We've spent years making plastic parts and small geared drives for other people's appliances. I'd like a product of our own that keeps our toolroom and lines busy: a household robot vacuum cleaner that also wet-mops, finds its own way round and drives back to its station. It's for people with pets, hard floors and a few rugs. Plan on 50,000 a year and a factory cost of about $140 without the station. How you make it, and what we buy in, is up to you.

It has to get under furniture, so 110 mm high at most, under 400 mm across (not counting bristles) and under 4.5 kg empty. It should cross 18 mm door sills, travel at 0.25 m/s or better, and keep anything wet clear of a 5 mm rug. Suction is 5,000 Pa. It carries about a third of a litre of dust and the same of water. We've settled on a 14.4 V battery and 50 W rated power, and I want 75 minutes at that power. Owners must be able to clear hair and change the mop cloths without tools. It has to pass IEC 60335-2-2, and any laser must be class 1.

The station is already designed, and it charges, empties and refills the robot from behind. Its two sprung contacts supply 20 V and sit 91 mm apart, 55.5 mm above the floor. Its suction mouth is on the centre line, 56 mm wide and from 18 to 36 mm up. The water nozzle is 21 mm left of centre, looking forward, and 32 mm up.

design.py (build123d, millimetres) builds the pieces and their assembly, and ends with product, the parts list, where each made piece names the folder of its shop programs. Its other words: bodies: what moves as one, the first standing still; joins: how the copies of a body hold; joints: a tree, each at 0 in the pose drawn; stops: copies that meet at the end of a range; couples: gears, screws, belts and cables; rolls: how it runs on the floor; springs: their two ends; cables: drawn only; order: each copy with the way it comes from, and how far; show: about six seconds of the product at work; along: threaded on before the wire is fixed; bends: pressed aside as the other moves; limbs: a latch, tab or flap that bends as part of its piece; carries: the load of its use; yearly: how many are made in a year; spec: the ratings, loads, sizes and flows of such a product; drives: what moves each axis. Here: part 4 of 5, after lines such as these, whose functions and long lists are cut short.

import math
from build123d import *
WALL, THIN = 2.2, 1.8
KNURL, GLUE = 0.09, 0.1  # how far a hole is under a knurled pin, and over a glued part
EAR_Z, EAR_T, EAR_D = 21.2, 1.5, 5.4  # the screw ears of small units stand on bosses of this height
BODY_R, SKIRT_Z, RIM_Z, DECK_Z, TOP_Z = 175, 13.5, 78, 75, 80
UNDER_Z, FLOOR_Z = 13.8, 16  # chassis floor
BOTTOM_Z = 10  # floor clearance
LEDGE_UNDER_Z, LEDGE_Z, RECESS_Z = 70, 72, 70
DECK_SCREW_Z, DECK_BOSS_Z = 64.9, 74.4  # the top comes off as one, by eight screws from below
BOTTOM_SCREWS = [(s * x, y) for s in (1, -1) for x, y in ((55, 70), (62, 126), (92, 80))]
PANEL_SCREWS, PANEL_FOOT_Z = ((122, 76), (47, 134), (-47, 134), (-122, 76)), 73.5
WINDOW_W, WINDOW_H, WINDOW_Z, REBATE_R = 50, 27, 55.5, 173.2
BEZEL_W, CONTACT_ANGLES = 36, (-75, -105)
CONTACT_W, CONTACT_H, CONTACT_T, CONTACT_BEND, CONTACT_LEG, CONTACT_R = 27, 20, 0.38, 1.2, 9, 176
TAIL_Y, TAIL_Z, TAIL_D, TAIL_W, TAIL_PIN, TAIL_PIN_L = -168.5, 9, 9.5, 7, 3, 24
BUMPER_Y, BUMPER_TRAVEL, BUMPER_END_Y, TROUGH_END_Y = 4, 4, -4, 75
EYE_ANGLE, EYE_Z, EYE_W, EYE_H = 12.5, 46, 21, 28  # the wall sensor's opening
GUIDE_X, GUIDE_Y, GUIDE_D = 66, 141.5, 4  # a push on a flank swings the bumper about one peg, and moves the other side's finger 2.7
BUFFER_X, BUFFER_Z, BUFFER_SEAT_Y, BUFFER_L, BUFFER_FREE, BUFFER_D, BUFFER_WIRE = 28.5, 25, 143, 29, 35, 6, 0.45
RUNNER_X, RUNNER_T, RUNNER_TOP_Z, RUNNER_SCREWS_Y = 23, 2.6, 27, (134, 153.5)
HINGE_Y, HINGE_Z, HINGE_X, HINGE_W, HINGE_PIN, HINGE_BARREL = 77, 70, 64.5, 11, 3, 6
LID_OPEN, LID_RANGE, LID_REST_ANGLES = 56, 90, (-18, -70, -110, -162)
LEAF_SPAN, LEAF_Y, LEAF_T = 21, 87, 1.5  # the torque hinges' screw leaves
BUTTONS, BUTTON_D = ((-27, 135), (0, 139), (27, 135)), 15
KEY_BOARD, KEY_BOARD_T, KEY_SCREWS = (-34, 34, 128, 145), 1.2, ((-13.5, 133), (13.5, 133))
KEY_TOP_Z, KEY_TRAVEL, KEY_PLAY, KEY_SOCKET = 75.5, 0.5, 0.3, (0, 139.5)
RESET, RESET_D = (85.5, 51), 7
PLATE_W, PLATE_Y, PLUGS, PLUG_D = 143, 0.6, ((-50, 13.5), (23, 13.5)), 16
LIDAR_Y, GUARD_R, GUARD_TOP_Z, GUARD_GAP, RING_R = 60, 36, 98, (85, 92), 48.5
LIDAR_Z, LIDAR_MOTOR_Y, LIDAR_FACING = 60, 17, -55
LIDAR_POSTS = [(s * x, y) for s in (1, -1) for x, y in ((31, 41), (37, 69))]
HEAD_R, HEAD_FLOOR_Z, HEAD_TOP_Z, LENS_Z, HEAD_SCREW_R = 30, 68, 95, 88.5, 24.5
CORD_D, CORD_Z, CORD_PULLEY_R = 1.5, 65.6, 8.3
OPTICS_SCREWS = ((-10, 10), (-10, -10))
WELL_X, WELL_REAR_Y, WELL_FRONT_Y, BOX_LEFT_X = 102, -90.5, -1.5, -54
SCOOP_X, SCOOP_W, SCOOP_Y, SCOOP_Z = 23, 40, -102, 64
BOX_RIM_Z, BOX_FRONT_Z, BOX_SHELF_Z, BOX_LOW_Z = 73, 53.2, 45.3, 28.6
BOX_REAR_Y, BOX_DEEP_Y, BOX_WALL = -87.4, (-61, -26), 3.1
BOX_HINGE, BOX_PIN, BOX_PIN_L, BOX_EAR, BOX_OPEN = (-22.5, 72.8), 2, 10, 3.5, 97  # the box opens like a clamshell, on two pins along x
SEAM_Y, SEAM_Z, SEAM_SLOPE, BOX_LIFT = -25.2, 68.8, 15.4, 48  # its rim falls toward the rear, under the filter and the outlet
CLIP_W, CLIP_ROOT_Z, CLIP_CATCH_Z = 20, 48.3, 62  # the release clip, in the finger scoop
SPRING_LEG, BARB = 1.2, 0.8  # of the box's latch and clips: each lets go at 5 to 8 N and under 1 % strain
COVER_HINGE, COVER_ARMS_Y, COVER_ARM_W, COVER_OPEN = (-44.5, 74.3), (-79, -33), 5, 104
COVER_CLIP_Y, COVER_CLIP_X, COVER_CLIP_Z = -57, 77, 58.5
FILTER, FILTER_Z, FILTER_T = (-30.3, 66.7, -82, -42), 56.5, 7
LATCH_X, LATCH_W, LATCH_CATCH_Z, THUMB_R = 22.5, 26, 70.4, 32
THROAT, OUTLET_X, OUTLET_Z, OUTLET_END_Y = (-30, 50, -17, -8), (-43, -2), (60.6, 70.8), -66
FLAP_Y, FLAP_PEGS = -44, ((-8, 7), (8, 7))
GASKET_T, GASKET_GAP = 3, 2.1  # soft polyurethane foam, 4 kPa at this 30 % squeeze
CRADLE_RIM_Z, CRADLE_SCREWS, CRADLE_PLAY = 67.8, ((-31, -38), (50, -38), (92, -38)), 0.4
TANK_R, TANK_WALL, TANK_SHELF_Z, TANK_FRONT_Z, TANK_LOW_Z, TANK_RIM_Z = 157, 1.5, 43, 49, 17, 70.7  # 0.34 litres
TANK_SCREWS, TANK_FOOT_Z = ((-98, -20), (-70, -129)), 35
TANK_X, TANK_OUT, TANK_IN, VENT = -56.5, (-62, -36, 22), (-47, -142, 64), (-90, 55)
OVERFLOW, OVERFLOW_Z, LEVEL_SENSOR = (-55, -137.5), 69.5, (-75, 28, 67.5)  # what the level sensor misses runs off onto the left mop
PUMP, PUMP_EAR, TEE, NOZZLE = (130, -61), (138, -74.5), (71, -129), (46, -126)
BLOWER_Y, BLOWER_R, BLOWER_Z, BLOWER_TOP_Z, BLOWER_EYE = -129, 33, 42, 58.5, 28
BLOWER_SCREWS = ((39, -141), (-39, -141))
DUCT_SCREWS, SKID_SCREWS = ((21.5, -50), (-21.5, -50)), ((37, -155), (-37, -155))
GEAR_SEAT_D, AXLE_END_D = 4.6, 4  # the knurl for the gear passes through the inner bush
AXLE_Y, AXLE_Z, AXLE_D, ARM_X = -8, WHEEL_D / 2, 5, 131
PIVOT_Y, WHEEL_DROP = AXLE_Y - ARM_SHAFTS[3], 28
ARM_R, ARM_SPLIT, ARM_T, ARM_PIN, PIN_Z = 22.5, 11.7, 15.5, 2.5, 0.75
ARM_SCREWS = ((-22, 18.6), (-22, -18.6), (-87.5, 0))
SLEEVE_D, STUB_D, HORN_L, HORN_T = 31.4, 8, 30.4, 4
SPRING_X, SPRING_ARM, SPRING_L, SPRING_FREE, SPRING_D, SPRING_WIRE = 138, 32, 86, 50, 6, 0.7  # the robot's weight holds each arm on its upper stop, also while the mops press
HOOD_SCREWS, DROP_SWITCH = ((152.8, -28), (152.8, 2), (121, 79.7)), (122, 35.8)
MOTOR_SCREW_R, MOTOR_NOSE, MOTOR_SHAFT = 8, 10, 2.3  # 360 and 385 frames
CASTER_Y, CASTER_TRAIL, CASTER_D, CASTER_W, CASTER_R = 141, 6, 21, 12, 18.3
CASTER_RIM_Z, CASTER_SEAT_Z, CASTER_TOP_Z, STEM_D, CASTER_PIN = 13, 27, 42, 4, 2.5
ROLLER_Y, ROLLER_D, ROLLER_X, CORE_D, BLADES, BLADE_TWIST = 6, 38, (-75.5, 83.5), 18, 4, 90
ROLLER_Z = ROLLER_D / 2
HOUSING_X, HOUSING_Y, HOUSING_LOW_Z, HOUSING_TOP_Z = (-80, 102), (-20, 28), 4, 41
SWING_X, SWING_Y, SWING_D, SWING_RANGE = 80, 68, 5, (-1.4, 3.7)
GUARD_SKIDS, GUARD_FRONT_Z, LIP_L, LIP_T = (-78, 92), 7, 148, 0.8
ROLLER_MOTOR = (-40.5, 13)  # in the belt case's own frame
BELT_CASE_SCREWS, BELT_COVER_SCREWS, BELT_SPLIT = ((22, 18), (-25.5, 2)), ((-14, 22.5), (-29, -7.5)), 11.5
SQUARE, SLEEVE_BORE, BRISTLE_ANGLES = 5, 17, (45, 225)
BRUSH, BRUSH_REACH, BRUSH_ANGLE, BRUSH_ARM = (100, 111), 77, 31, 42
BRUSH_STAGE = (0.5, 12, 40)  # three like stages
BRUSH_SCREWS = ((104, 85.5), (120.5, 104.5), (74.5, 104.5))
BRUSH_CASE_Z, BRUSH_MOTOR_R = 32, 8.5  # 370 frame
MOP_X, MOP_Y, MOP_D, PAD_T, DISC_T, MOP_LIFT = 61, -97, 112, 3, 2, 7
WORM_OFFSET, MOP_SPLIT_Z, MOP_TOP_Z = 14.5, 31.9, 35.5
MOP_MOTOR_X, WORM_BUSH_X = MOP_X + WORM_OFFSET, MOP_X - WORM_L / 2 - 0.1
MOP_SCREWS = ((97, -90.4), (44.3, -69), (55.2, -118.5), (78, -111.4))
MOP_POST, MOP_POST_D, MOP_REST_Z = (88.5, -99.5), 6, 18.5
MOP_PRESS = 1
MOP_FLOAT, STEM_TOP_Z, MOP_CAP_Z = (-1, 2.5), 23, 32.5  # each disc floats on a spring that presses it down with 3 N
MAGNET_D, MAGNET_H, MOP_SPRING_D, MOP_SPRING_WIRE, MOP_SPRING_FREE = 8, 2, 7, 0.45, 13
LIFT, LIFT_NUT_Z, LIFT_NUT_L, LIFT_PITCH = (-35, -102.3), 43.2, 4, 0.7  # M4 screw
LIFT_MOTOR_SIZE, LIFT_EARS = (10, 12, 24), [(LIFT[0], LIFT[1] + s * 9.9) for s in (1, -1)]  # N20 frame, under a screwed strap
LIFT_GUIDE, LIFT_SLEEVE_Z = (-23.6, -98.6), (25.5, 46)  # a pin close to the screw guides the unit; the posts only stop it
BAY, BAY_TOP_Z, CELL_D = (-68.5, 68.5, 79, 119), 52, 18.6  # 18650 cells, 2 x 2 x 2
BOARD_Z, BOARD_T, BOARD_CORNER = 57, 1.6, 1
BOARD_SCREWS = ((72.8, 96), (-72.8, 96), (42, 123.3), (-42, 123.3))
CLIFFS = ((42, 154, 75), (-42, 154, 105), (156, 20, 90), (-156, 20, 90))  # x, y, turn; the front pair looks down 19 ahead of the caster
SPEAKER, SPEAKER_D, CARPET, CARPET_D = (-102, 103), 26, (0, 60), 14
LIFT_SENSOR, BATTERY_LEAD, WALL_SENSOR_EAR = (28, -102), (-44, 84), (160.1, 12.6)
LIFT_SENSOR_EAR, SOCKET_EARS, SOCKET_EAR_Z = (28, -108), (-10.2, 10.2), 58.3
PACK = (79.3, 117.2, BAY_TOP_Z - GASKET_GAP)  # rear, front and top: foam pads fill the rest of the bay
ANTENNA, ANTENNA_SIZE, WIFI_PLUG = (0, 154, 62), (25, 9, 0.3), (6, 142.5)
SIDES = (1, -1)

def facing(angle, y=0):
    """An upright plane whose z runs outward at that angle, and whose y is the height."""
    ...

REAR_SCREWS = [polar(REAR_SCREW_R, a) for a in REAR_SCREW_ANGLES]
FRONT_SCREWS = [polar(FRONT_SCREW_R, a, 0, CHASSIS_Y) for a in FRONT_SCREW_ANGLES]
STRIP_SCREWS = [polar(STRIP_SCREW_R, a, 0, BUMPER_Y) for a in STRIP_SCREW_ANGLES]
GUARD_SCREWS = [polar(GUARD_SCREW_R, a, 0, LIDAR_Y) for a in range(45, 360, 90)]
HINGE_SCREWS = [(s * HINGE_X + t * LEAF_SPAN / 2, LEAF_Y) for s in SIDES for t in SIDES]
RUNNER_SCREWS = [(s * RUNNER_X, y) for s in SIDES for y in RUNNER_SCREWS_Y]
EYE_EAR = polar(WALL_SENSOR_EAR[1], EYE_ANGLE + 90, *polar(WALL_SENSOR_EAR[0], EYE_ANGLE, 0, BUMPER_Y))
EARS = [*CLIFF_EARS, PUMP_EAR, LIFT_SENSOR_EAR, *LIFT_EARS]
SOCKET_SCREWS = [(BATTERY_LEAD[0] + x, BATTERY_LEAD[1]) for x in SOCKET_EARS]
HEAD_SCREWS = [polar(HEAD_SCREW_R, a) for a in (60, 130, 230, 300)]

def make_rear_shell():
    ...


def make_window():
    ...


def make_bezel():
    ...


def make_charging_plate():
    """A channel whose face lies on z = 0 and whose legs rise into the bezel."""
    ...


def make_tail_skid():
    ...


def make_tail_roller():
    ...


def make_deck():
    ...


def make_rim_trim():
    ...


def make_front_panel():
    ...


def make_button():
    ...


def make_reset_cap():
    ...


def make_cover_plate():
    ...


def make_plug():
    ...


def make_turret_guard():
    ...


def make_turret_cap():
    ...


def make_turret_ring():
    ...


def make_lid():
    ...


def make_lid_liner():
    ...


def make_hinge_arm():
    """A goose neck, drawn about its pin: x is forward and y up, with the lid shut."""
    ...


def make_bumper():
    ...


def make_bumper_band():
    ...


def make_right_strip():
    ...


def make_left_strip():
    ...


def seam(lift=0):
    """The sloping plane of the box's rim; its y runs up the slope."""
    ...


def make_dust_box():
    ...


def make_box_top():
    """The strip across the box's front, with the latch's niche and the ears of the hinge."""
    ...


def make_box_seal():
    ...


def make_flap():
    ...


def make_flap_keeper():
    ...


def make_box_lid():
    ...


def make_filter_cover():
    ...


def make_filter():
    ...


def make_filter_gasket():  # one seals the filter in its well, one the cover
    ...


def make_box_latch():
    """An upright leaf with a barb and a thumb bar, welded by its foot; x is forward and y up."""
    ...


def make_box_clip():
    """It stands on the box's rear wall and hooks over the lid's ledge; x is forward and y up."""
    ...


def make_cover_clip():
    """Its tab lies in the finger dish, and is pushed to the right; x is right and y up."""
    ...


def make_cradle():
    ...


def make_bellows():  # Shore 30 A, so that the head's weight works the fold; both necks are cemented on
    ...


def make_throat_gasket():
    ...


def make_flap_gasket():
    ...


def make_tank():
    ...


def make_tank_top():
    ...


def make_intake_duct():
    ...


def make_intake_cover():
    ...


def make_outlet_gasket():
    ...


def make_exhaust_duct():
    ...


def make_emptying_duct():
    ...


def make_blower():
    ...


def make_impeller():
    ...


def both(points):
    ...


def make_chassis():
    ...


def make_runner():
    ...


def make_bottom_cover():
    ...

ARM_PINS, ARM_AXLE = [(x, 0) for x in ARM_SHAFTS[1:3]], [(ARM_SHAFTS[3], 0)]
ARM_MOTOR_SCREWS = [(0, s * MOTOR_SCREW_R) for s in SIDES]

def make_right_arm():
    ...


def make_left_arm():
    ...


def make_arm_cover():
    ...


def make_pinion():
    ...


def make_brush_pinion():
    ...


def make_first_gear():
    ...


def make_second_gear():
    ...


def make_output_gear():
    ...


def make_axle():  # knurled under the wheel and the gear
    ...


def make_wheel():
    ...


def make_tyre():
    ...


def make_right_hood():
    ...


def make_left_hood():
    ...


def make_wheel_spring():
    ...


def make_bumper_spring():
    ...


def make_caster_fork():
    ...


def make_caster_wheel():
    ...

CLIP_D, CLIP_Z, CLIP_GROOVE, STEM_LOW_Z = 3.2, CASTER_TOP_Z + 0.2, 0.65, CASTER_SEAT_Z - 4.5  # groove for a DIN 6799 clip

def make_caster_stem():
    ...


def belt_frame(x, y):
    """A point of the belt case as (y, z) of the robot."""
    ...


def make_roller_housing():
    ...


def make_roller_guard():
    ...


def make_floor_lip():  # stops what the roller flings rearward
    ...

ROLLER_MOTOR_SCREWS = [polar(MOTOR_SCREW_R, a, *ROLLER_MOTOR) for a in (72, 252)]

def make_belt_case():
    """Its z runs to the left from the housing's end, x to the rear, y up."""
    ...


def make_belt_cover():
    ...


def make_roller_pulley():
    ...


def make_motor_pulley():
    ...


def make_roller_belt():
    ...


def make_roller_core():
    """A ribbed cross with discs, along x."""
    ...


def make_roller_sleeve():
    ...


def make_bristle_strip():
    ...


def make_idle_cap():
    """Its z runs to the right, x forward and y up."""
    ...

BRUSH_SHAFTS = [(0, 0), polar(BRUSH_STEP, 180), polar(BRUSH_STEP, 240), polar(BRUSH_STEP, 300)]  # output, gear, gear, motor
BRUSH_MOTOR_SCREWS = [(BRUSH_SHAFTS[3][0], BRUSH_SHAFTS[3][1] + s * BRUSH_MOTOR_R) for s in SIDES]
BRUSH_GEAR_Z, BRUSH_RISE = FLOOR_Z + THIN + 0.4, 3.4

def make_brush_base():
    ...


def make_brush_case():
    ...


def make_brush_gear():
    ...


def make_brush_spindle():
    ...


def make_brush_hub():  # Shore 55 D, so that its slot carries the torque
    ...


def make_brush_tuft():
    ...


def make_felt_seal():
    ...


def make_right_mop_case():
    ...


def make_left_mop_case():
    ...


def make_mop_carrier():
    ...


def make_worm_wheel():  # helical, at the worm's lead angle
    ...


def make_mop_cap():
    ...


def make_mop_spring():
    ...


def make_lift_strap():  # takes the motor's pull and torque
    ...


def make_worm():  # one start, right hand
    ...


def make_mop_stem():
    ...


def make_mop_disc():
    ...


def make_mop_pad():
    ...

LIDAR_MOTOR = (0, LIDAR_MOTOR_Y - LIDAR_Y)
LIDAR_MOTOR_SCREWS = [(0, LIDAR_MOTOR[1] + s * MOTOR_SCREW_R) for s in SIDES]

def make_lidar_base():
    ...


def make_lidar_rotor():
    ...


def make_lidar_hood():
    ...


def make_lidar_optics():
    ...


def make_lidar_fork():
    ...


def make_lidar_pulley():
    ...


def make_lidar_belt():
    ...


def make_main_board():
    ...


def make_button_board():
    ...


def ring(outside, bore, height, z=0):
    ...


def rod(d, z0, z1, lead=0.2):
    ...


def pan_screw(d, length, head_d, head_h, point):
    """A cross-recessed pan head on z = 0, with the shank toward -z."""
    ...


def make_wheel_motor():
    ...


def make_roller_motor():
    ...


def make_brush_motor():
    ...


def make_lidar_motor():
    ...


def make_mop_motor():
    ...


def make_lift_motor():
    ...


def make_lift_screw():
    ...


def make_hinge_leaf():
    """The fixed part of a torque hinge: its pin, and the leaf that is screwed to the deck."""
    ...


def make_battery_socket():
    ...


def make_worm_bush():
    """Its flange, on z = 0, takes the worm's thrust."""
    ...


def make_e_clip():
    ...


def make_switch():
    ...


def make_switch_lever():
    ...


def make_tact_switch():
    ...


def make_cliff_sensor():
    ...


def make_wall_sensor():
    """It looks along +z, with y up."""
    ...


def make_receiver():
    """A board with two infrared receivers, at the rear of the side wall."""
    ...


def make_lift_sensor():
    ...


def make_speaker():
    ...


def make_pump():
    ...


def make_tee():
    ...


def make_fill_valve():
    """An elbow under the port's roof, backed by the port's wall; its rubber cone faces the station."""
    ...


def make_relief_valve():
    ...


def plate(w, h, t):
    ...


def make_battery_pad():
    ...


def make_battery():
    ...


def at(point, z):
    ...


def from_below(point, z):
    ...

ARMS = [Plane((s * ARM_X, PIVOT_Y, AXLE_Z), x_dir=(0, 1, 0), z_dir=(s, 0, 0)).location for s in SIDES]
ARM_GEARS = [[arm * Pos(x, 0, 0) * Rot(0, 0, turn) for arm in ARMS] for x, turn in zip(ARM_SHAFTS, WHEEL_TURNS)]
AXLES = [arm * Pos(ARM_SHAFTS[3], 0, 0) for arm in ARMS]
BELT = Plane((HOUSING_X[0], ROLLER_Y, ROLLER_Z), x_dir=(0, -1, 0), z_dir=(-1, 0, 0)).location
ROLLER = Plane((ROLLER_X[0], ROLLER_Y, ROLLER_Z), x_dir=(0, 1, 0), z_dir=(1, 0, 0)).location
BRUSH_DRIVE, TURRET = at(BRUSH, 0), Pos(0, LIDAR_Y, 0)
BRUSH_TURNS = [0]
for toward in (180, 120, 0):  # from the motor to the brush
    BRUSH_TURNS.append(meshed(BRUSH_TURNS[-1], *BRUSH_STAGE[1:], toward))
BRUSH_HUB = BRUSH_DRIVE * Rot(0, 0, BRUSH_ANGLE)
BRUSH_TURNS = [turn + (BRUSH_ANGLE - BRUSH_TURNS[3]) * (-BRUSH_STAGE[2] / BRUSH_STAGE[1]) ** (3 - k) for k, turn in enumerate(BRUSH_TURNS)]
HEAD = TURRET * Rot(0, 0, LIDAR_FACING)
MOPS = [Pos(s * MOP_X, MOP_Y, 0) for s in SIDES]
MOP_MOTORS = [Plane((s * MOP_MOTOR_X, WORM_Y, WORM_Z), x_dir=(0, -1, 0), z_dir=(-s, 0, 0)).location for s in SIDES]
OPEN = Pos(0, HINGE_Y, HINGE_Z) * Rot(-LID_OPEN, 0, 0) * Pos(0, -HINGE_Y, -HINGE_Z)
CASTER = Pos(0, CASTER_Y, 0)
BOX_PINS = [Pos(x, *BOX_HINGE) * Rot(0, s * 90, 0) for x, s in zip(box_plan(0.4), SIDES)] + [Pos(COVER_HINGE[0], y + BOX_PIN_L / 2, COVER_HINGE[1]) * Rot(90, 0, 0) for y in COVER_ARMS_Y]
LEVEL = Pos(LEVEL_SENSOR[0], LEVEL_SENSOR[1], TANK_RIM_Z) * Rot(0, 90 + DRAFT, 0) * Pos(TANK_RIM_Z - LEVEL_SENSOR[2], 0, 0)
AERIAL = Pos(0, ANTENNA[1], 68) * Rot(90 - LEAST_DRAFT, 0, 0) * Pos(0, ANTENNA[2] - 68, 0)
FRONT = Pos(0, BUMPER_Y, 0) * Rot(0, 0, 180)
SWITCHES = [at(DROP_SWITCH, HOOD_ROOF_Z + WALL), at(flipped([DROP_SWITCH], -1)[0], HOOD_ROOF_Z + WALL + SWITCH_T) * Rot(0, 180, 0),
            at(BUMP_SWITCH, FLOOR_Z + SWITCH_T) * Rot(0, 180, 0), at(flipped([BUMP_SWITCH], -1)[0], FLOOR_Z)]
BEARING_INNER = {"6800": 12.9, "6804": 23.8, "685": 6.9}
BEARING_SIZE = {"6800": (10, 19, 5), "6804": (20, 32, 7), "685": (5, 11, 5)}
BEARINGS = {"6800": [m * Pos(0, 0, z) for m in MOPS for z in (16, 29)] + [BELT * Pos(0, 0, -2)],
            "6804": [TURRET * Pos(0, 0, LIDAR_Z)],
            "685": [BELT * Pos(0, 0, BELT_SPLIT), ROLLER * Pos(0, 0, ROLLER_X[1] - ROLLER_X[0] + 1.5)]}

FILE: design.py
SCREWS = {
    "Screw": {
        "guard": [at(p, RECESS_Z + 2) for p in GUARD_SCREWS],
        "plate": [at(p, RECESS_Z + 1.5) for p in PLUGS],
        "hinges": [at(p, HINGE_Z + LEAF_T) for p in HINGE_SCREWS],
        "hoods": [at(p, AXLE_Z + WALL) for p in both(HOOD_SCREWS)],
        "lidar": [at(p, LIDAR_Z) for p in LIDAR_POSTS],
        "board": [at(p, BOARD_Z + BOARD_T) for p in BOARD_SCREWS],
        "blower": [at(p, BLOWER_Z + 2) for p in BLOWER_SCREWS],
        "mop posts": [at(p, MOP_SPLIT_Z + MOP_LIFT + 0.8) for p in both([MOP_POST])],
        "bottom": [from_below(p, UNDER_Z - 1.3) for p in BOTTOM_SCREWS],
        "cradle": [from_below(p, UNDER_Z) for p in CRADLE_SCREWS],
        "duct": [from_below(p, UNDER_Z) for p in DUCT_SCREWS + SKID_SCREWS],
        "tank": [from_below(p, TANK_FOOT_Z - 2) for p in TANK_SCREWS]},
    "Small screw": {
        "strip": [from_below(p, SKIRT_Z - WALL + 1) for p in STRIP_SCREWS],
        "panel": [from_below(p, PANEL_FOOT_Z - 1.6) for p in PANEL_SCREWS],
        "runners": [at(p, FLOOR_Z) for p in RUNNER_SCREWS],
        "keys": [at(p, RECESS_Z + KEY_BOARD_T) for p in KEY_SCREWS],
        **{f"arm {n}": [arm * at(p, ARM_T - 2.2) for p in ARM_SCREWS] for n, arm in enumerate(ARMS, 1)},
        "belt case": [BELT * at(p, 2) for p in BELT_CASE_SCREWS],
        "belt cover": [BELT * at(p, BELT_SPLIT + THIN) for p in BELT_COVER_SCREWS],
        "mop": [at(p, MOP_TOP_Z - 2) for p in both(MOP_SCREWS)],
        "head": [HEAD * at(p, HEAD_TOP_Z - 2) for p in HEAD_SCREWS],
        "optics": [HEAD * at(p, HEAD_FLOOR_Z + THIN + 6.4) for p in OPTICS_SCREWS],
        "sensors": [at(p, EAR_Z + EAR_T) for p in EARS[:-2]] + [at(EYE_EAR, EYE_Z - 11 + EAR_T)] + [at(p, SOCKET_EAR_Z + EAR_T) for p in SOCKET_SCREWS],
        "lift strap": [at(p, EAR_Z + EAR_T) for p in LIFT_EARS]},
    "Long small screw": {"brush case": [from_below(p, UNDER_Z) for p in BRUSH_SCREWS], "deck": [from_below(p, DECK_SCREW_Z) for p in REAR_SCREWS + FRONT_SCREWS]},
    "Motor screw": {
        **{f"wheel motor {n}": [arm * at(p, 2) for p in ARM_MOTOR_SCREWS] for n, arm in enumerate(ARMS, 1)},
        "roller motor": [BELT * at(p, 2) for p in ROLLER_MOTOR_SCREWS]},
    "Brush motor screw": {"brush motor": [BRUSH_DRIVE * from_below(p, BRUSH_CASE_Z - THIN) for p in BRUSH_MOTOR_SCREWS]},
    "Small motor screw": {"lidar motor": [TURRET * at(p, LIDAR_Z) for p in LIDAR_MOTOR_SCREWS]},
}


def copies(places, piece):
    return [place * piece for place in places]


def screw_places(kind):
    return [place for group in SCREWS[kind].values() for place in group]


def inner_ring(size):
    return ring(BEARING_INNER[size], BEARING_SIZE[size][0], BEARING_SIZE[size][2])


def outer_ring(size):
    return ring(BEARING_SIZE[size][1], BEARING_INNER[size] + 0.1, BEARING_SIZE[size][2])


if __name__ == "__main__":
    assembly = Compound(children=[
        make_chassis(),  # Chassis-1
        make_bottom_cover(),  # Bottom cover-1
        *copies([Pos(s * RUNNER_X, 0, 0) for s in SIDES], make_runner()),  # Runner
        make_rear_shell(),  # Rear shell-1
        make_deck(),  # Deck-1
        make_rim_trim(),  # Rim trim-1
        make_front_panel(),  # Front panel-1
        *copies([Pos(), FRONT], make_window()),  # Window
        *copies([Pos(), FRONT], make_receiver()),  # Receiver
        *copies([Rot(0, 0, a + 90) for a in CONTACT_ANGLES], make_bezel()),  # Bezel
        *copies([Rot(0, 0, a + 90) * Pos(0, -CONTACT_R, WINDOW_Z) * Rot(-90, 0, 0) for a in CONTACT_ANGLES], make_charging_plate()),  # Charging plate
        make_tail_skid(),  # Tail skid-1
        Pos(0, TAIL_Y, TAIL_Z) * Rot(0, 90, 0) * make_tail_roller(),  # Tail roller-1
        Pos(-TAIL_PIN_L / 2, TAIL_Y, TAIL_Z) * Rot(0, 90, 0) * rod(TAIL_PIN, 0, TAIL_PIN_L),  # Tail axle-1
        *copies([at(p, 0) for p in BUTTONS], make_button()),  # Button
        Pos(0, 0, RECESS_Z) * make_button_board(),  # Button board-1
        *copies([at(p, RECESS_Z + KEY_BOARD_T) for p in BUTTONS], make_tact_switch()),  # Tact switch
        *copies([at(p, 0) for p in BUTTONS], rod(3.5, RECESS_Z + KEY_BOARD_T + 2, KEY_TOP_Z)),  # Tact plunger
        at(RESET, 68) * rod(RESET_D - GLUE, 0, 3.5),  # Reset switch-1
        at(RESET, 71.5) * make_reset_cap(),  # Reset cap-1
        make_cover_plate(),  # Cover plate-1
        *copies([at(p, DECK_Z - 1.1) for p in PLUGS], make_plug()),  # Plug
        TURRET * make_turret_guard(),  # Turret guard-1
        TURRET * Pos(0, 0, GUARD_TOP_Z - 0.5) * make_turret_cap(),  # Turret cap-1
        TURRET * make_turret_ring(),  # Turret ring-1
        OPEN * make_lid(),  # Lid-1
        OPEN * make_lid_liner(),  # Lid liner-1
        *copies([OPEN * Pos(s * HINGE_X, HINGE_Y, HINGE_Z) * Plane.YZ.location for s in SIDES], make_hinge_arm()),  # Hinge arm
        *copies([Pos(s * HINGE_X, HINGE_Y, HINGE_Z) for s in SIDES], make_hinge_leaf()),  # Hinge leaf
        *copies([Pos(s * HINGE_X, HINGE_Y, HINGE_Z) * Rot(0, 90, 0) for s in SIDES], ring(HINGE_BARREL, HINGE_PIN + 0.04, HINGE_W, -HINGE_W / 2)),  # Hinge barrel
        make_bumper(),  # Bumper-1
        make_bumper_band(),  # Bumper band-1
        make_right_strip(),  # Right strip-1
        make_left_strip(),  # Left strip-1
        *copies([Pos(s * BUFFER_X, BUFFER_SEAT_Y, BUFFER_Z) * Rot(-90, 0, 0) for s in SIDES], make_bumper_spring()),  # Bumper spring
        *copies(SWITCHES, make_switch()),  # Switch
        *copies(SWITCHES, make_switch_lever()),  # Switch lever
        make_dust_box(),  # Dust box-1
        Pos(0, FLAP_Y, BOX_LOW_Z - 1) * make_flap(),  # Flap-1
        Pos(0, FLAP_Y, BOX_LOW_Z - 2.2) * make_flap_keeper(),  # Flap keeper-1
        make_box_top(),  # Box top-1
        make_box_lid(),  # Box lid-1
        seam(GASKET_GAP - GASKET_T).location * make_box_seal(),  # Box seal-1
        *copies(BOX_PINS, rod(BOX_PIN, 0, BOX_PIN_L)),  # Box pin
        Pos(SCOOP_X, 0, 0) * Plane.YZ.location * make_box_clip(),  # Box clip-1
        Pos(0, COVER_CLIP_Y, 0) * Plane.XZ.location * make_cover_clip(),  # Cover clip-1
        make_filter(),  # Filter-1
        make_filter_cover(),  # Filter cover-1
        *copies([Pos(0, 0, z) for z in (FILTER_Z + 0.5, DECK_Z - GASKET_T)], make_filter_gasket()),  # Filter gasket
        Pos(LATCH_X, 0, 0) * Plane.YZ.location * make_box_latch(),  # Box latch-1
        make_cradle(),  # Cradle-1
        Pos(0, 0, BOX_FRONT_Z - GASKET_GAP) * make_throat_gasket(),  # Throat gasket-1
        make_bellows(),  # Bellows-1
        Pos(0, FLAP_Y, BOX_LOW_Z - GASKET_GAP) * make_flap_gasket(),  # Flap gasket-1
        Pos(sum(OUTLET_X) / 2, BOX_REAR_Y + 0.6, OUTLET_Z[0]) * Rot(90, 0, 0) * make_outlet_gasket(),  # Outlet gasket-1
        make_intake_duct(),  # Intake duct-1
        make_intake_cover(),  # Intake cover-1
        make_blower(),  # Blower-1
        Pos(0, BLOWER_Y, 0) * make_impeller(),  # Impeller-1
        make_exhaust_duct(),  # Exhaust duct-1
        make_emptying_duct(),  # Emptying duct-1
        make_fill_valve(),  # Fill valve-1
        at(OVERFLOW, TANK_SHELF_Z) * make_relief_valve(),  # Relief valve-1
        LEVEL * plate(10, 18, 3),  # Level sensor-1
        make_tank(),  # Tank-1
        make_tank_top(),  # Tank top-1
        at(VENT, TANK_RIM_Z + THIN) * rod(7, 0, 0.2, 0.02),  # Vent membrane-1
        at(PUMP, FLOOR_Z) * make_pump(),  # Pump-1
        at(TEE, FLOOR_Z) * make_tee(),  # Tee-1
        ARMS[0] * make_right_arm(),  # Right arm-1
        ARMS[1] * make_left_arm(),  # Left arm-1
        *copies(ARMS, make_arm_cover()),  # Arm cover
        *copies(ARMS, make_wheel_motor()),  # Wheel motor
        *copies(ARMS, rod(MOTOR_SHAFT, -28, 7)),  # Wheel motor shaft
        *copies([p * Pos(0, 0, 2.4) for p in ARM_GEARS[0]], make_pinion()),  # Pinion
        BRUSH_DRIVE * at(BRUSH_SHAFTS[3], BRUSH_GEAR_Z + 2 * BRUSH_RISE) * Rot(0, 0, BRUSH_TURNS[0]) * make_brush_pinion(),  # Brush pinion-1
        *copies(ARM_GEARS[1], make_first_gear()),  # First gear
        *copies(ARM_GEARS[2], make_second_gear()),  # Second gear
        *copies(ARM_GEARS[3], make_output_gear()),  # Output gear
        *copies([arm * at(p, PIN_Z) for arm in ARMS for p in ARM_PINS], rod(ARM_PIN, 0, 14)),  # Gear pin
        *copies([axle * Pos(0, 0, -1.8) for axle in AXLES] + [at(LIFT_GUIDE, z) for z in (LIFT_SLEEVE_Z[0], LIFT_SLEEVE_Z[1] - 4)], ring(8, AXLE_D + 0.04, 4)),  # Bush
        *copies([axle * Pos(0, 0, 8.8) for axle in AXLES], ring(8, AXLE_END_D + 0.04, 4)),  # End bush
        *copies(AXLES, make_axle()),  # Axle
        *copies(AXLES, make_wheel()),  # Wheel
        *copies(AXLES, make_tyre()),  # Tyre
        make_right_hood(),  # Right hood-1
        make_left_hood(),  # Left hood-1
        *copies([Pos(s * SPRING_X, PIVOT_Y - HORN_T / 2, AXLE_Z + SPRING_ARM) * Rot(90, 0, 0) for s in SIDES], make_wheel_spring()),  # Wheel spring
        CASTER * make_caster_fork(),  # Caster fork-1
        CASTER * make_caster_stem(),  # Caster stem-1
        CASTER * Pos(0, 0, CLIP_Z) * make_e_clip(),  # Caster clip-1
        CASTER * Pos(0, -CASTER_TRAIL, CASTER_D / 2) * Rot(0, 90, 0) * make_caster_wheel(),  # Caster wheel-1
        CASTER * Pos(-10, -CASTER_TRAIL, CASTER_D / 2) * Rot(0, 90, 0) * rod(CASTER_PIN, 0, 20),  # Caster axle-1
        make_roller_housing(),  # Roller housing-1
        make_roller_guard(),  # Roller guard-1
        Pos(sum(ROLLER_X) / 2, ROLLER_Y - 15.5 + LIP_T, 0) * Rot(90, 0, 0) * make_floor_lip(),  # Floor lip-1
        BELT * make_belt_case(),  # Belt case-1
        BELT * make_belt_cover(),  # Belt cover-1
        BELT * at(ROLLER_MOTOR, 0) * Rot(0, 0, -18) * make_roller_motor(),  # Roller motor-1
        BELT * at(ROLLER_MOTOR, 0) * rod(MOTOR_SHAFT, -36, 11),  # Roller motor shaft-1
        BELT * at(ROLLER_MOTOR, 0) * make_motor_pulley(),  # Motor pulley-1
        BELT * make_roller_pulley(),  # Roller pulley-1
        BELT * make_roller_belt(),  # Roller belt-1
        Pos(0, ROLLER_Y, ROLLER_Z) * make_roller_core(),  # Roller core-1
        ROLLER * make_roller_sleeve(),  # Roller sleeve-1
        *copies([ROLLER * Rot(0, 0, a) for a in BRISTLE_ANGLES], make_bristle_strip()),  # Bristle strip
        Plane.YZ.location * make_idle_cap(),  # Idle cap-1
        BRUSH_DRIVE * make_brush_base(),  # Brush base-1
        BRUSH_DRIVE * make_brush_case(),  # Brush case-1
        BRUSH_DRIVE * from_below(BRUSH_SHAFTS[3], BRUSH_CASE_Z) * make_brush_motor(),  # Brush motor-1
        BRUSH_DRIVE * from_below(BRUSH_SHAFTS[3], BRUSH_CASE_Z) * rod(2, -29, 7),  # Brush motor shaft-1
        *copies([BRUSH_DRIVE * at(BRUSH_SHAFTS[k], BRUSH_GEAR_Z + (k - 1) * BRUSH_RISE) * Rot(0, 0, BRUSH_TURNS[3 - k]) for k in (1, 2)], make_brush_gear()),  # Brush gear
        *copies([BRUSH_DRIVE * at(p, FLOOR_Z + PIN_Z) for p in BRUSH_SHAFTS[1:3]], rod(2, 0, 14)),  # Brush pin
        BRUSH_HUB * make_brush_spindle(),  # Brush spindle-1
        BRUSH_DRIVE * Pos(0, 0, BOTTOM_Z) * make_felt_seal(),  # Felt seal-1
        BRUSH_HUB * make_brush_hub(),  # Brush hub-1
        *copies([BRUSH_HUB * Rot(0, 0, a) for a in range(0, 360, 120)], make_brush_tuft()),  # Brush tuft
        make_mop_carrier(),  # Mop carrier-1
        make_right_mop_case(),  # Right mop case-1
        make_left_mop_case(),  # Left mop case-1
        *copies(MOP_MOTORS, make_mop_motor()),  # Mop motor
        *copies(MOP_MOTORS, rod(2, -30, 25)),  # Mop motor shaft
        *copies([m * Pos(0, 0, MOP_MOTOR_X - WORM_BUSH_X) for m in MOP_MOTORS], make_worm_bush()),  # Worm bush
        *copies([m * Pos(0, 0, WORM_OFFSET) for m in MOP_MOTORS], make_worm()),  # Worm
        *copies(MOPS, make_worm_wheel()),  # Worm wheel
        *copies([m * Pos(0, 0, STEM_TOP_Z) for m in MOPS], rod(MAGNET_D, 0, MAGNET_H, 0.15)),  # Magnet
        *copies([m * Pos(0, 0, STEM_TOP_Z + MAGNET_H) for m in MOPS], make_mop_spring()),  # Mop spring
        *copies(MOPS, make_mop_cap()),  # Mop cap
        *copies(MOPS, ring(17, 10, 3, 12)),  # Lip seal
        *copies(MOPS, make_mop_stem()),  # Mop stem
        *copies(MOPS, make_mop_disc()),  # Mop disc
        *copies(MOPS, ring(MOP_D - 4, MOP_D - 16, 0.5, PAD_T - 0.5)),  # Hook tape
        *copies(MOPS, make_mop_pad()),  # Mop pad
        *copies([at(p, MOP_SPLIT_Z + MOP_LIFT) for p in both([MOP_POST])], ring(9, 3.2, 0.8)),  # Stop washer
        at(LIFT, FLOOR_Z) * make_lift_motor(),  # Lift motor-1
        at(LIFT, FLOOR_Z) * make_lift_screw(),  # Lift screw-1
        at(LIFT, 0) * make_lift_strap(),  # Lift strap-1
        at(LIFT, LIFT_NUT_Z + LIFT_NUT_L) * ring(5, 4, LIFT_NUT_L, -LIFT_NUT_L),  # Lift nut-1
        at(LIFT_GUIDE, FLOOR_Z - 1) * rod(AXLE_D, 0, 40, 0.5),  # Guide pin-1
        at(LIFT_SENSOR, FLOOR_Z) * make_lift_sensor(),  # Lift sensor-1
        TURRET * make_lidar_base(),  # Lidar base-1
        HEAD * make_lidar_rotor(),  # Lidar rotor-1
        HEAD * make_lidar_hood(),  # Lidar hood-1
        HEAD * make_lidar_optics(),  # Lidar optics-1
        HEAD * make_lidar_fork(),  # Lidar fork-1
        TURRET * ring(10.5, 6, 6, LIDAR_Z + 1),  # Stator coil-1
        TURRET * ring(16, 12, 6, LIDAR_Z + 1),  # Rotor coil-1
        TURRET * at(LIDAR_MOTOR, LIDAR_Z - 2) * make_lidar_motor(),  # Lidar motor-1
        TURRET * at(LIDAR_MOTOR, LIDAR_Z - 2) * rod(2, -10.5, 9.6),  # Lidar motor shaft-1
        TURRET * at(LIDAR_MOTOR, CORD_Z) * make_lidar_pulley(),  # Lidar pulley-1
        TURRET * Pos(0, 0, CORD_Z) * make_lidar_belt(),  # Lidar belt-1
        Pos(0, 0, BOARD_Z) * make_main_board(),  # Main board-1
        make_battery(),  # Battery-1
        *copies([Pos(0, (PACK[0] + PACK[1]) / 2, PACK[2]), Pos(0, PACK[1], 31) * Rot(-90, 0, 0)], make_battery_pad()),  # Battery pad
        AERIAL * plate(*ANTENNA_SIZE),  # Antenna-1
        at(BATTERY_LEAD, BAY_TOP_Z) * make_battery_socket(),  # Battery socket-1
        *copies([Pos(x, y, FLOOR_Z) * Rot(0, 0, turn) for x, y, turn in CLIFFS], make_cliff_sensor()),  # Cliff sensor
        facing(EYE_ANGLE, BUMPER_Y).location * Pos(0, EYE_Z, 0) * make_wall_sensor(),  # Wall sensor-1
        at(SPEAKER, FLOOR_Z) * make_speaker(),  # Speaker-1
        at(CARPET, FLOOR_Z) * rod(CARPET_D, 0, 9),  # Carpet sensor-1

        *copies(BEARINGS["6800"], inner_ring("6800")),  # Inner ring 6800
        *copies(BEARINGS["6800"], outer_ring("6800")),  # Outer ring 6800
        *copies(BEARINGS["6804"], inner_ring("6804")),  # Inner ring 6804
        *copies(BEARINGS["6804"], outer_ring("6804")),  # Outer ring 6804
        *copies(BEARINGS["685"], inner_ring("685")),  # Inner ring 685
        *copies(BEARINGS["685"], outer_ring("685")),  # Outer ring 685
        *copies(screw_places("Screw"), pan_screw(2.9, 9.5, 5.5, 2.4, 2.3)),  # Screw
        *copies(screw_places("Small screw"), pan_screw(2.2, 6.5, 4.2, 1.8, 1.75)),  # Small screw
        *copies(screw_places("Long small screw"), pan_screw(2.2, 9.5, 4.2, 1.8, 1.75)),  # Long small screw
        *copies(screw_places("Motor screw"), pan_screw(2.5, 5, 5, 2.1, 0.4)),  # Motor screw
        *copies(screw_places("Brush motor screw"), pan_screw(3, 4, 5.6, 2.4, 0.5)),  # Brush motor screw
        *copies(screw_places("Small motor screw"), pan_screw(2, 4, 4, 1.6, 0.35)),  # Small motor screw
    ])


# ======== The product
BLACK, GLOSS, GREY, GEAR, SMOKED = "#2b2c30 plastic", "#141417 plastic", "#737a86 paint", "white plastic", "#3c3a30 clear"
POM = "acetal (POM)"
MADE = {
    ("PC-ABS V0", BLACK): ["Chassis", "Bottom cover", "Hinge arm"],  # tough, and flame-retardant round the cells
    ("ABS", BLACK): ["Deck", "Lid liner", "Cradle", "Intake duct", "Intake cover", "Exhaust duct", "Emptying duct",
                     "Right hood", "Left hood", "Wheel", "Roller housing", "Roller guard", "Belt case", "Roller core", "Right mop case",
                     "Left mop case", "Lift strap", "Mop disc", "Lidar base", "Lidar rotor", "Lidar hood"],
    ("ABS", "#3a3b40 plastic"): ["Rear shell", "Bumper", "Bezel"],
    ("ABS", "#41444c plastic"): ["Cover plate"],
    ("ABS", GLOSS): ["Tank", "Tank top"],
    ("ABS", GREY): ["Rim trim", "Front panel", "Lid", "Button"],
    ("PC", GREY): ["Turret guard"],
    ("ABS", "#5e484a chrome"): ["Turret ring"],
    ("ABS", "#cfdae6 plastic"): ["Filter cover"],
    ("PC", GLOSS): ["Window"],
    ("PC", "clear"): ["Tail skid"],
    ("PC", SMOKED): ["Dust box", "Box top", "Box lid", "Box latch", "Box clip", "Cover clip", "Flap keeper"],
    ("PA6", BLACK): ["Right arm", "Left arm", "Arm cover", "Caster fork", "Brush base", "Brush case", "Belt cover", "Idle cap", "Mop carrier"],  # nylon bears pressed, oily rings
    ("PA6", "#d9d2b8 plastic"): ["Pinion", "Brush pinion", "Second gear", "Motor pulley", "Brush spindle", "Worm wheel", "Mop cap"],
    (POM, GEAR): ["First gear", "Output gear", "Brush gear", "Roller pulley", "Lidar pulley"],
    (POM, BLACK): ["Tail roller", "Caster wheel", "Runner", "Right strip", "Left strip"],
    ("TPE", "black rubber"): ["Tyre", "Bumper band", "Brush hub"],
    ("TPE", "#3f6fb0 plastic"): ["Roller sleeve"],
    ("silicone", "#f07818 plastic"): ["Reset cap"],
    ("silicone", "black rubber"): ["Plug", "Flap"],
    ("foam", "black rubber"): ["Throat gasket", "Flap gasket", "Outlet gasket", "Filter gasket", "Box seal", "Battery pad"],
    ("rubber EPDM", "black rubber"): ["Floor lip", "Bellows"],
    ("felt", "#55565a felt"): ["Mop pad", "Felt seal"],
    ("phosphor bronze", "nickel"): ["Charging plate"],
    ("aluminium 5052-H32", "#8d8e9a aluminium"): ["Turret cap"],
    ("cold-heading steel C10C", "zinc steel"): ["Axle", "Caster stem"],
    ("stainless steel 430", "stainless steel"): ["Mop stem"],
    ("brass C360", "brass"): ["Worm"],
    ("spring steel", "zinc steel"): ["Wheel spring", "Bumper spring", "Mop spring"],
    ("FR4", "green"): ["Main board", "Button board"],
}


def unit(name, material, finish, grams, **more):
    return {"bought": name, "material": material, "finish": finish, "grams": grams, **more}


def motor(piece, name, grams, screw_d=0, pitch=0, r=MOTOR_SCREW_R):
    tapped = [{"male": False, "d": screw_d, "pitch": pitch, "from": [0, s * r, 0], "to": [0, s * r, -3.5]} for s in SIDES if screw_d]
    return {piece: unit(name, "steel", "zinc steel", grams, threads=tapped), piece + " shaft": {"bought": name, "material": "steel", "finish": "steel"}}


BLOWER, LIFT_MOTOR, SWITCH = "brushless blower motor 14.4 V 28 W, 5000 Pa, with driver", "N20 gear motor 12 V 300 rpm with slotted M4 lead screw", "lever microswitch D2F 30 V 0.1 A"
HINGE, KEY = "torque hinge 0.12 N m with 90 degree stop, screw leaf and knurled barrel 6 x 11", "tactile switch 6 x 6 x 4.3 with 0.5 travel, 24 V 50 mA"
COILS = "pair of wireless power coils 5 V 1 W with optical data link"
BOUGHT = {
    "Screw": {"bought": "TAPPING 2.9x9.5"}, "Small screw": {"bought": "TAPPING 2.2x6.5"}, "Long small screw": {"bought": "TAPPING 2.2x9.5"},
    "Motor screw": {"bought": "ISO7045 M2.5x5"}, "Brush motor screw": {"bought": "ISO7045 M3x4"}, "Small motor screw": {"bought": "ISO7045 M2x4"},  # all with a thread-locking patch
    "Tail axle": {"bought": "ISO2338 3x24"}, "Box pin": unit("hinge pin 2 x 10, knurled at one end", "stainless steel 304", "stainless steel", 0.25),
    "Caster axle": unit("pin 2.5 x 20, knurled at its ends", "steel", "zinc steel", 0.8),
    "Hinge leaf": unit(HINGE, "steel", "zinc steel", 4.6), "Hinge barrel": unit(HINGE, "steel", "steel", 1.7),
    "Gear pin": {"bought": "ISO2338 2.5x14"}, "Brush pin": {"bought": "ISO2338 2x14"}, "Caster clip": {"bought": "DIN6799 3.2"},
    "Lift nut": {"bought": "INSERT M4x4"}, "Guide pin": unit("ground pin 5 x 40, knurled at one end", "stainless steel 420", "steel", 6), "Magnet": {"bought": "MAGNET 8x2"},
    **{f"{which} ring {size}": {"bought": f"BEARING {size}"} for size in BEARINGS for which in ("Inner", "Outer")},
    "Stop washer": unit("wide washer ISO 7093, 3.2 x 9", "steel", "zinc steel", 0.35),
    "Bush": unit("sintered bronze bush ISO 2795, 5 x 8 x 4", "sintered bronze", "bronze", 0.8),
    "End bush": unit("sintered bronze bush ISO 2795, 4 x 8 x 4", "sintered bronze", "bronze", 1),
    "Worm bush": unit("flanged sintered bronze bush 2 x 5 x 4, flange 7 x 1", "sintered bronze", "bronze", 0.5),
    "Lip seal": unit("shaft lip seal G 10 x 17 x 3", "rubber NBR", "black rubber", 1),
    **motor("Wheel motor", "DC motor 360, 14.4 V 6 W 4500 rpm, with Hall encoder and knurled shaft", 62, 2.5, 0.45),
    **motor("Roller motor", "DC motor 385, 14.4 V 10 W 6000 rpm, with knurled shaft", 72, 2.5, 0.45),
    **motor("Brush motor", "DC motor 370, 14.4 V 2 W 6700 rpm, with knurled shaft", 48, 3, 0.5, BRUSH_MOTOR_R),
    **motor("Lidar motor", "DC motor 300, 5 V 0.3 W 2000 rpm, with knurled shaft", 22, 2, 0.4),
    **motor("Mop motor", "DC motor 180, 14.4 V 6 W 8600 rpm", 32),
    "Lift motor": unit(LIFT_MOTOR, "steel", "zinc steel", 9),
    "Lift screw": unit(LIFT_MOTOR, "steel", "steel", 2, threads=[{"male": True, "d": 4, "pitch": LIFT_PITCH, "from": [0, 0, 24.2], "to": [0, 0, 40]}]),
    "Blower": unit(BLOWER, "PBT-GF30", BLACK, 100), "Impeller": unit(BLOWER, "PBT-GF30", BLACK, 35),
    "Pump": unit("peristaltic pump 5 V 2 W", "ABS", GEAR, 35),
    "Tee": unit("hose tee for 2 mm bore", "PA6", GEAR, 0.3),
    "Fill valve": unit("docking check valve, elbow with rubber cone and spigot for 2 mm hose", "ABS", BLACK, 1),
    "Relief valve": unit("duckbill relief valve 0.05 bar with spigot for 2 mm hose", "ABS", GEAR, 0.3),
    "Level sensor": unit("self-adhesive capacitive level sensor 3.3 V", "ABS", BLACK, 1),
    "Antenna": unit("self-adhesive 2.4 GHz antenna 25 x 9 with U.FL lead", "PET", BLACK, 0.4),
    "Vent membrane": unit("self-adhesive waterproof vent 7", "PET", "white plastic", 0.02),
    "Hook tape": unit("ring of self-adhesive hook tape 108 x 96", "PA6", BLACK, 0.6),
    "Roller belt": unit("toothed belt GT2, 6 wide, 142 long", "rubber", "black rubber", 1.2),
    "Lidar belt": unit("round belt 65 x 1.5", "rubber", "black rubber", 0.5),  # drawn stretched by 6 %
    "Bristle strip": unit("nylon strip brush with dovetail back, wound to a helix", "PA6", "#d8d8d8 plastic", 2),
    "Brush tuft": unit("tuft of nylon bristles", "PA6", "#3a3b3c plastic", 0.2),
    "Filter": unit("pleated filter, class E11, 97 x 40 x 7, with pull tab", "ABS", "white plastic", 8),
    "Battery": unit("lithium-ion pack 4S2P 18650, 14.4 V 5200 mAh, with protection board, thermistor and blade plug", "PVC", "#2f62b5 plastic", 395),
    "Battery socket": unit("battery connector with screw flange, 5 blade terminals, 7 A", "PA6", BLACK, 1),
    "Switch": unit(SWITCH, "PBT-GF30", BLACK, 0.6), "Switch lever": unit(SWITCH, "stainless spring steel 301", "steel", 0.1, flexible=True),
    "Tact switch": unit(KEY, "PA6", BLACK, 0.2), "Tact plunger": unit(KEY, "PA6", BLACK, 0.03),
    "Reset switch": unit("round tactile switch 6.9 x 3.5, 12 V 50 mA", "PA6", BLACK, 0.3),
    "Cliff sensor": unit("infrared reflex sensor module 3.3 V", "PC", GLOSS, 3),
    "Wall sensor": unit("infrared distance sensor module 3.3 V", "PC", GLOSS, 5),
    "Receiver": unit("infrared receiver module 38 kHz 3.3 V", "FR4", "green", 4),
    "Lift sensor": unit("infrared proximity sensor 3.3 V", "PC", GLOSS, 1),
    "Carpet sensor": unit("ultrasonic sensor 300 kHz 3.3 V", "aluminium", "aluminium", 3),
    "Speaker": unit("speaker 8 ohm 1 W", "steel", BLACK, 9),
    "Lidar optics": unit("laser ranging module, class 1, 5 V 0.7 W", "PC", GLOSS, 22),
    "Lidar fork": unit("slotted optical switch 3.3 V", "PC", BLACK, 0.3),
    "Stator coil": unit(COILS, "copper", "copper", 2), "Rotor coil": unit(COILS, "copper", "copper", 3),
}
PIECES = {**{name: {"folder": name.lower().replace(" ", "_"), "material": material, "finish": finish} for (material, finish), names in MADE.items() for name in names}, **BOUGHT}


def names(piece, *numbers):
    return [f"{piece}-{n}" for n in numbers]


def ones(*pieces):
    return [f"{piece}-1" for piece in pieces]


def screws(group):
    kind = next(kind for kind, groups in SCREWS.items() if group in groups)
    groups = list(SCREWS[kind])
    first = sum(len(SCREWS[kind][g]) for g in groups[:groups.index(group)]) + 1
    return names(kind, *range(first, first + len(SCREWS[kind][group])))


def bearing(size, n):
    return [f"Inner ring {size}-{n}", f"Outer ring {size}-{n}"]


def put(what, way=None, travel=30):
    what = [what] if isinstance(what, str) else what
    return {"put": what, "from": list(way), "travel": travel} if way else {"put": what}


def aside(name, steps, way, travel):
    return [{"group": name, "steps": steps}, put("@" + name, way, travel)]


def hinge(name, on, moves, point, axis, **more):
    return {"name": name, "type": "hinge", "on": on, "moves": moves, "at": list(point), "axis": list(axis), **more}


def drive(joint, piece, n, rated, peak, rpm):
    return {"joint": joint, "by": [f"{piece}-{n}", f"{piece} shaft-{n}"], "rated": rated, "peak": peak, "speed": 6 * rpm}


UP, DOWN, RIGHT, LEFT, FORE, AFT = (0, 0, 1), (0, 0, -1), (1, 0, 0), (-1, 0, 0), (0, 1, 0), (0, -1, 0)
HANDS = ((1, 1, "right"), (-1, 2, "left"))  # side, number of the copy, name

BODIES = {
    "frame": ["Chassis-1"],
    "lid": ones("Lid", "Lid liner") + names("Hinge arm", 1, 2) + names("Hinge barrel", 1, 2),
    "bumper": ones("Bumper", "Bumper band", "Right strip", "Left strip") + ["Window-2", "Receiver-2"] + screws("strip"),
    "tail roller": ["Tail roller-1"],
    "caster": ones("Caster fork", "Caster stem", "Caster clip", "Caster axle"),
    "caster wheel": ["Caster wheel-1"],
    "brush head": ones("Roller housing", "Roller guard", "Floor lip", "Belt case", "Belt cover", "Roller motor", "Roller belt", "Idle cap") + ["Outer ring 6800-5"] + names("Outer ring 685", 1, 2)
                  + screws("belt case") + screws("belt cover") + screws("roller motor"),
    "dust box": ones("Dust box", "Box top", "Box latch", "Box clip", "Flap", "Flap keeper") + names("Box pin", 1, 2),
    "box lid": ones("Box lid", "Box seal", "Cover clip", "Filter", "Filter gasket") + names("Box pin", 3, 4),
    "filter cover": ["Filter cover-1", "Filter gasket-2"],
    "roller": ones("Roller core", "Roller sleeve", "Roller pulley") + names("Bristle strip", 1, 2) + ["Inner ring 6800-5"] + names("Inner ring 685", 1, 2),
    "roller rotor": ones("Roller motor shaft", "Motor pulley"),
    "side brush": ones("Brush spindle", "Brush hub") + names("Brush tuft", 1, 2, 3),
    "brush gear 1": ["Brush gear-1"], "brush gear 2": ["Brush gear-2"], "brush rotor": ["Brush motor shaft-1", "Brush pinion-1"],
    "mop unit": ones("Mop carrier", "Right mop case", "Left mop case", "Lift nut") + names("Bush", 3, 4) + names("Mop motor", 1, 2) + names("Worm bush", 1, 2)
                + names("Lip seal", 1, 2) + names("Outer ring 6800", 1, 2, 3, 4) + screws("mop"),
    "lift screw": ["Lift screw-1"],
    "lidar": ones("Lidar rotor", "Lidar hood", "Lidar optics", "Lidar fork", "Rotor coil", "Inner ring 6804") + screws("head") + screws("optics"),
    "lidar rotor": ones("Lidar motor shaft", "Lidar pulley"),
    "fan": ["Impeller-1"],
}
RELEASE = 5.5  # degrees that a latch or clip bends to let go


def limb(name, piece, x, y, width, root, axis):
    """A leaf that bends about its root, in its own frame: between two x, above a y."""
    return {"name": name, "of": f"{piece}-1", "box": [[x[0], y, -width], [x[1], TOP_Z, width]], "at": list(root), "axis": list(axis), "range": [0, RELEASE]}


LATCH_ROOT = (WELL_FRONT_Y - 0.6 - SPRING_LEG / 2, BOX_FRONT_Z + THIN + 2)
CLIP_ROOT, COVER_CLIP_ROOT = (WELL_REAR_Y + 0.4 + SPRING_LEG / 2, CLIP_ROOT_Z + 0.1), (COVER_CLIP_X + SPRING_LEG / 2, COVER_CLIP_Z + 1.6)
LIMBS = [limb("box latch", "Box latch", (-10, 2), LATCH_ROOT[1], LATCH_W, (LATCH_X, *LATCH_ROOT), RIGHT),
         limb("box clip", "Box clip", (-95, -80), CLIP_ROOT[1], CLIP_W, (SCOOP_X, *CLIP_ROOT), RIGHT),
         limb("cover clip", "Cover clip", (70, 90), COVER_CLIP_ROOT[1], CLIP_W, (COVER_CLIP_ROOT[0], COVER_CLIP_Y, COVER_CLIP_ROOT[1]), FORE)]
JOINTS = [
    hinge("lid", "frame", "lid", (HINGE_X, HINGE_Y, HINGE_Z), LEFT, range=[-LID_OPEN, LID_RANGE - LID_OPEN], holds_by=ones("Hinge leaf", "Hinge barrel")),
    {"name": "bumper", "type": "slide", "on": "frame", "moves": "bumper", "at": [0, GUIDE_Y, FLOOR_Z], "axis": AFT, "range": [0, BUMPER_TRAVEL]},
    hinge("tail roller", "frame", "tail roller", (0, TAIL_Y, TAIL_Z), LEFT),
    hinge("caster", "frame", "caster", (0, CASTER_Y, CASTER_SEAT_Z + 7), UP),
    hinge("caster wheel", "caster", "caster wheel", (0, CASTER_Y - CASTER_TRAIL, CASTER_D / 2), LEFT),
    hinge("brush head", "frame", "brush head", (0, SWING_Y, ROLLER_Z), LEFT, range=list(SWING_RANGE), holds_by="load", lifted=True),
    {"name": "dust box", "type": "slide", "on": "frame", "moves": "dust box", "at": [LATCH_X, FLAP_Y, 55], "axis": UP, "range": [0, BOX_LIFT], "comes_out": True,
     "after": {"box latch": RELEASE}, "holds_by": "hand"},
    hinge("box lid", "dust box", "box lid", (LATCH_X, *BOX_HINGE), LEFT, range=[0, BOX_OPEN], after={"box latch": RELEASE, "dust box": BOX_LIFT, "box clip": RELEASE}, holds_by=ones("Box clip", "Box lid")),
    hinge("filter cover", "box lid", "filter cover", (COVER_HINGE[0], COVER_CLIP_Y, COVER_HINGE[1]), AFT, range=[0, COVER_OPEN], after={"cover clip": RELEASE}, holds_by=ones("Cover clip", "Filter cover")),
    hinge("roller", "brush head", "roller", (0, ROLLER_Y, ROLLER_Z), LEFT),
    hinge("roller rotor", "brush head", "roller rotor", (HOUSING_X[0], *belt_frame(*ROLLER_MOTOR)), LEFT),
    hinge("side brush", "frame", "side brush", (*BRUSH, FLOOR_Z), UP),
    *[hinge(name, "frame", name, (BRUSH[0] + x, BRUSH[1] + y, 25), UP) for name, (x, y) in zip(("brush gear 1", "brush gear 2", "brush rotor"), BRUSH_SHAFTS[1:])],
    {"name": "mop lift", "type": "slide", "on": "frame", "moves": "mop unit", "at": [*LIFT_GUIDE, MOP_TOP_Z], "axis": UP, "range": [-MOP_PRESS, MOP_LIFT]},
    hinge("lift screw", "frame", "lift screw", (*LIFT, 36), UP),
    hinge("lidar", "frame", "lidar", (0, LIDAR_Y, LIDAR_Z + 3.5), UP),
    hinge("lidar rotor", "frame", "lidar rotor", (0, LIDAR_MOTOR_Y, LIDAR_Z), UP),
    hinge("fan", "frame", "fan", (0, BLOWER_Y, 40), UP),
]
BRUSH_RATIO = -BRUSH_STAGE[2] / BRUSH_STAGE[1]
COUPLES = [
    {"follows": "roller rotor", "drive": "roller", "between": ["Motor pulley-1", "Roller pulley-1"], "belt": "Roller belt-1"},
    {"follows": "lidar rotor", "drive": "lidar", "between": ["Lidar pulley-1", "Lidar rotor-1"], "belt": "Lidar belt-1"},
    {"follows": "brush gear 1", "drive": "side brush", "ratio": BRUSH_RATIO, "between": ["Brush gear-1", "Brush spindle-1"]},
    {"follows": "brush gear 2", "drive": "brush gear 1", "ratio": BRUSH_RATIO, "between": ["Brush gear-2", "Brush gear-1"]},
    {"follows": "brush rotor", "drive": "brush gear 2", "ratio": BRUSH_RATIO, "between": ["Brush pinion-1", "Brush gear-2"]},
    {"follows": "lift screw", "drive": "mop lift", "ratio": -360 / LIFT_PITCH, "between": ["Lift screw-1", "Lift nut-1"]},
]
DRIVES = [
    drive("roller", "Roller motor", 1, 0.05, 0.2, 1360), drive("side brush", "Brush motor", 1, 0.04, 0.15, 180), drive("lidar", "Lidar motor", 1, 0.002, 0.006, 300),
    {"joint": "mop lift", "by": ["Lift motor-1", "Lift screw-1"], "rated": 20, "peak": 60, "speed": 3.5},
    {"joint": "fan", "by": ["Blower-1", "Impeller-1"], "rated": 0.01, "peak": 0.02, "speed": 6 * 20000},
]
STOPS = [
    # Fully open, the stops inside the torque hinges take the hand's force, as the arms come up to the panel
    {"joint": "lid", "at": -LID_OPEN, "between": ["Lid liner-1", "Deck-1"]}, {"joint": "lid", "at": LID_RANGE - LID_OPEN, "between": ["Hinge arm-1", "Front panel-1"]},
    {"joint": "bumper", "at": 0, "between": ["Right strip-1", "Chassis-1"]}, {"joint": "bumper", "at": BUMPER_TRAVEL, "between": ["Bumper-1", "Runner-1"]},
    {"joint": "brush head", "at": SWING_RANGE[0], "between": ["Roller housing-1", "Bottom cover-1"]}, {"joint": "brush head", "at": SWING_RANGE[1], "between": ["Roller guard-1", "Chassis-1"]},
    {"joint": "dust box", "at": 0, "between": ["Dust box-1", "Cradle-1"]}, {"joint": "box lid", "at": BOX_OPEN, "between": ["Box lid-1", "Box top-1"]},
    {"joint": "filter cover", "at": 0, "between": ["Filter cover-1", "Box lid-1"]}, {"joint": "filter cover", "at": COVER_OPEN, "between": ["Filter cover-1", "Box lid-1"]},
    {"joint": "mop lift", "at": -MOP_PRESS, "between": ["Right mop case-1", "Chassis-1"]}, {"joint": "mop lift", "at": MOP_LIFT, "between": ["Right mop case-1", "Stop washer-1"]},
]
JOINS = {
    "weld": [ones("Lid", "Lid liner"), ones("Tank", "Tank top"), ones("Intake duct", "Intake cover"), ones("Box top", "Dust box"), ones("Flap keeper", "Dust box"),
             ones("Box latch", "Dust box"), ones("Box clip", "Dust box"), ones("Cover clip", "Box lid"), *[["Lid liner-1", arm] for arm in names("Hinge arm", 1, 2)]],
    "glue": [ones("Window", "Rear shell"), ["Window-2", "Bumper-1"], ones("Receiver", "Rear shell"), ["Receiver-2", "Bumper-1"], ones("Bumper band", "Bumper"), ones("Floor lip", "Roller guard"),
             ones("Turret ring", "Cover plate"), ones("Turret cap", "Turret guard"), ones("Throat gasket", "Cradle"), ones("Flap gasket", "Emptying duct"), ones("Outlet gasket", "Intake duct"),
             ones("Box seal", "Box lid"), ones("Bellows", "Cradle"), ones("Felt seal", "Brush base"), ones("Rim trim", "Deck"), ones("Reset switch", "Deck"), ones("Intake duct", "Blower"), ones("Exhaust duct", "Blower"),
             ones("Lidar fork", "Lidar rotor"), ones("Stator coil", "Lidar base"), ones("Rotor coil", "Lidar rotor"), ones("Inner ring 6804", "Lidar rotor"), ones("Outer ring 6804", "Lidar base"),
             ones("Filter gasket", "Filter"), ["Filter gasket-2", "Filter cover-1"], ones("Vent membrane", "Tank top"), ones("Fill valve", "Emptying duct"),
             ones("Relief valve", "Tank"), ones("Level sensor", "Tank"), ones("Antenna", "Chassis"), *[[pad, "Battery-1"] for pad in names("Battery pad", 1, 2)],
             # rims and pegs of the chassis locate these and take their loads
             *[[part, "Chassis-1"] for part in ones("Tee", "Speaker", "Carpet sensor") + names("Switch", 3, 4)],
             *[[bezel, "Rear shell-1"] for bezel in names("Bezel", 1, 2)]],
    "overmould": [["Brush hub-1", tuft] for tuft in names("Brush tuft", 1, 2, 3)],
    "solder": [[switch, "Button board-1"] for switch in names("Tact switch", 1, 2, 3)],
    "snap": [ones("Roller guard", "Roller housing"), ones("Brush hub", "Brush spindle"), ones("Tail axle", "Tail skid"), *[[pin, "Box lid-1"] for pin in names("Box pin", 3, 4)],
             *[[strip, "Roller sleeve-1"] for strip in names("Bristle strip", 1, 2)]],
    "press": [*[[pin, "Box top-1"] for pin in names("Box pin", 1, 2)], ones("Reset cap", "Deck"), ones("Flap", "Dust box"), ones("Guide pin", "Chassis"),
              ones("Filter gasket", "Box lid"), *[[bush, "Mop carrier-1"] for bush in names("Bush", 3, 4)], ones("Caster stem", "Caster fork"),
              ones("Caster axle", "Caster fork"), ones("Motor pulley", "Roller motor shaft"), ones("Roller sleeve", "Roller core"), ["Brush pinion-1", "Brush motor shaft-1"],
              ones("Lidar pulley", "Lidar motor shaft"),
              ones("Lift nut", "Mop carrier"),  # melted in
              ["Inner ring 6800-5", "Roller pulley-1"], ["Outer ring 6800-5", "Belt case-1"],
              ones("Inner ring 685", "Roller pulley"), ones("Outer ring 685", "Belt cover"), ["Inner ring 685-2", "Roller core-1"], ["Outer ring 685-2", "Idle cap-1"],
              *[[pin, half] for pin in names("Brush pin", 1, 2) for half in ones("Brush base", "Brush case")]],
    "magnet": [], "rests": [],
}
for n, (key, place) in enumerate(zip(("spot key", "power key", "home key"), BUTTONS), 1):
    button, switch, plunger = (f"{piece}-{n}" for piece in ("Button", "Tact switch", "Tact plunger"))
    BODIES[key] = [button, plunger]  # the switch's dome holds both up; only the button has the play above
    JOINTS += [{"name": key, "type": "slide", "on": "frame", "moves": key, "at": [*place, KEY_TOP_Z], "axis": DOWN, "range": [-KEY_PLAY, KEY_TRAVEL], "holds_by": [switch, plunger]}]
    STOPS += [{"joint": key, "at": -KEY_PLAY, "between": [button, "Front panel-1"]}, {"joint": key, "at": KEY_TRAVEL, "between": [plunger, switch]}]
    JOINS["rests"] += [[button, plunger]]
SPRINGS, BENDS, WHEEL_STEPS, MOP_STEPS = [], [["Bellows-1", "Roller housing-1"]], [], []
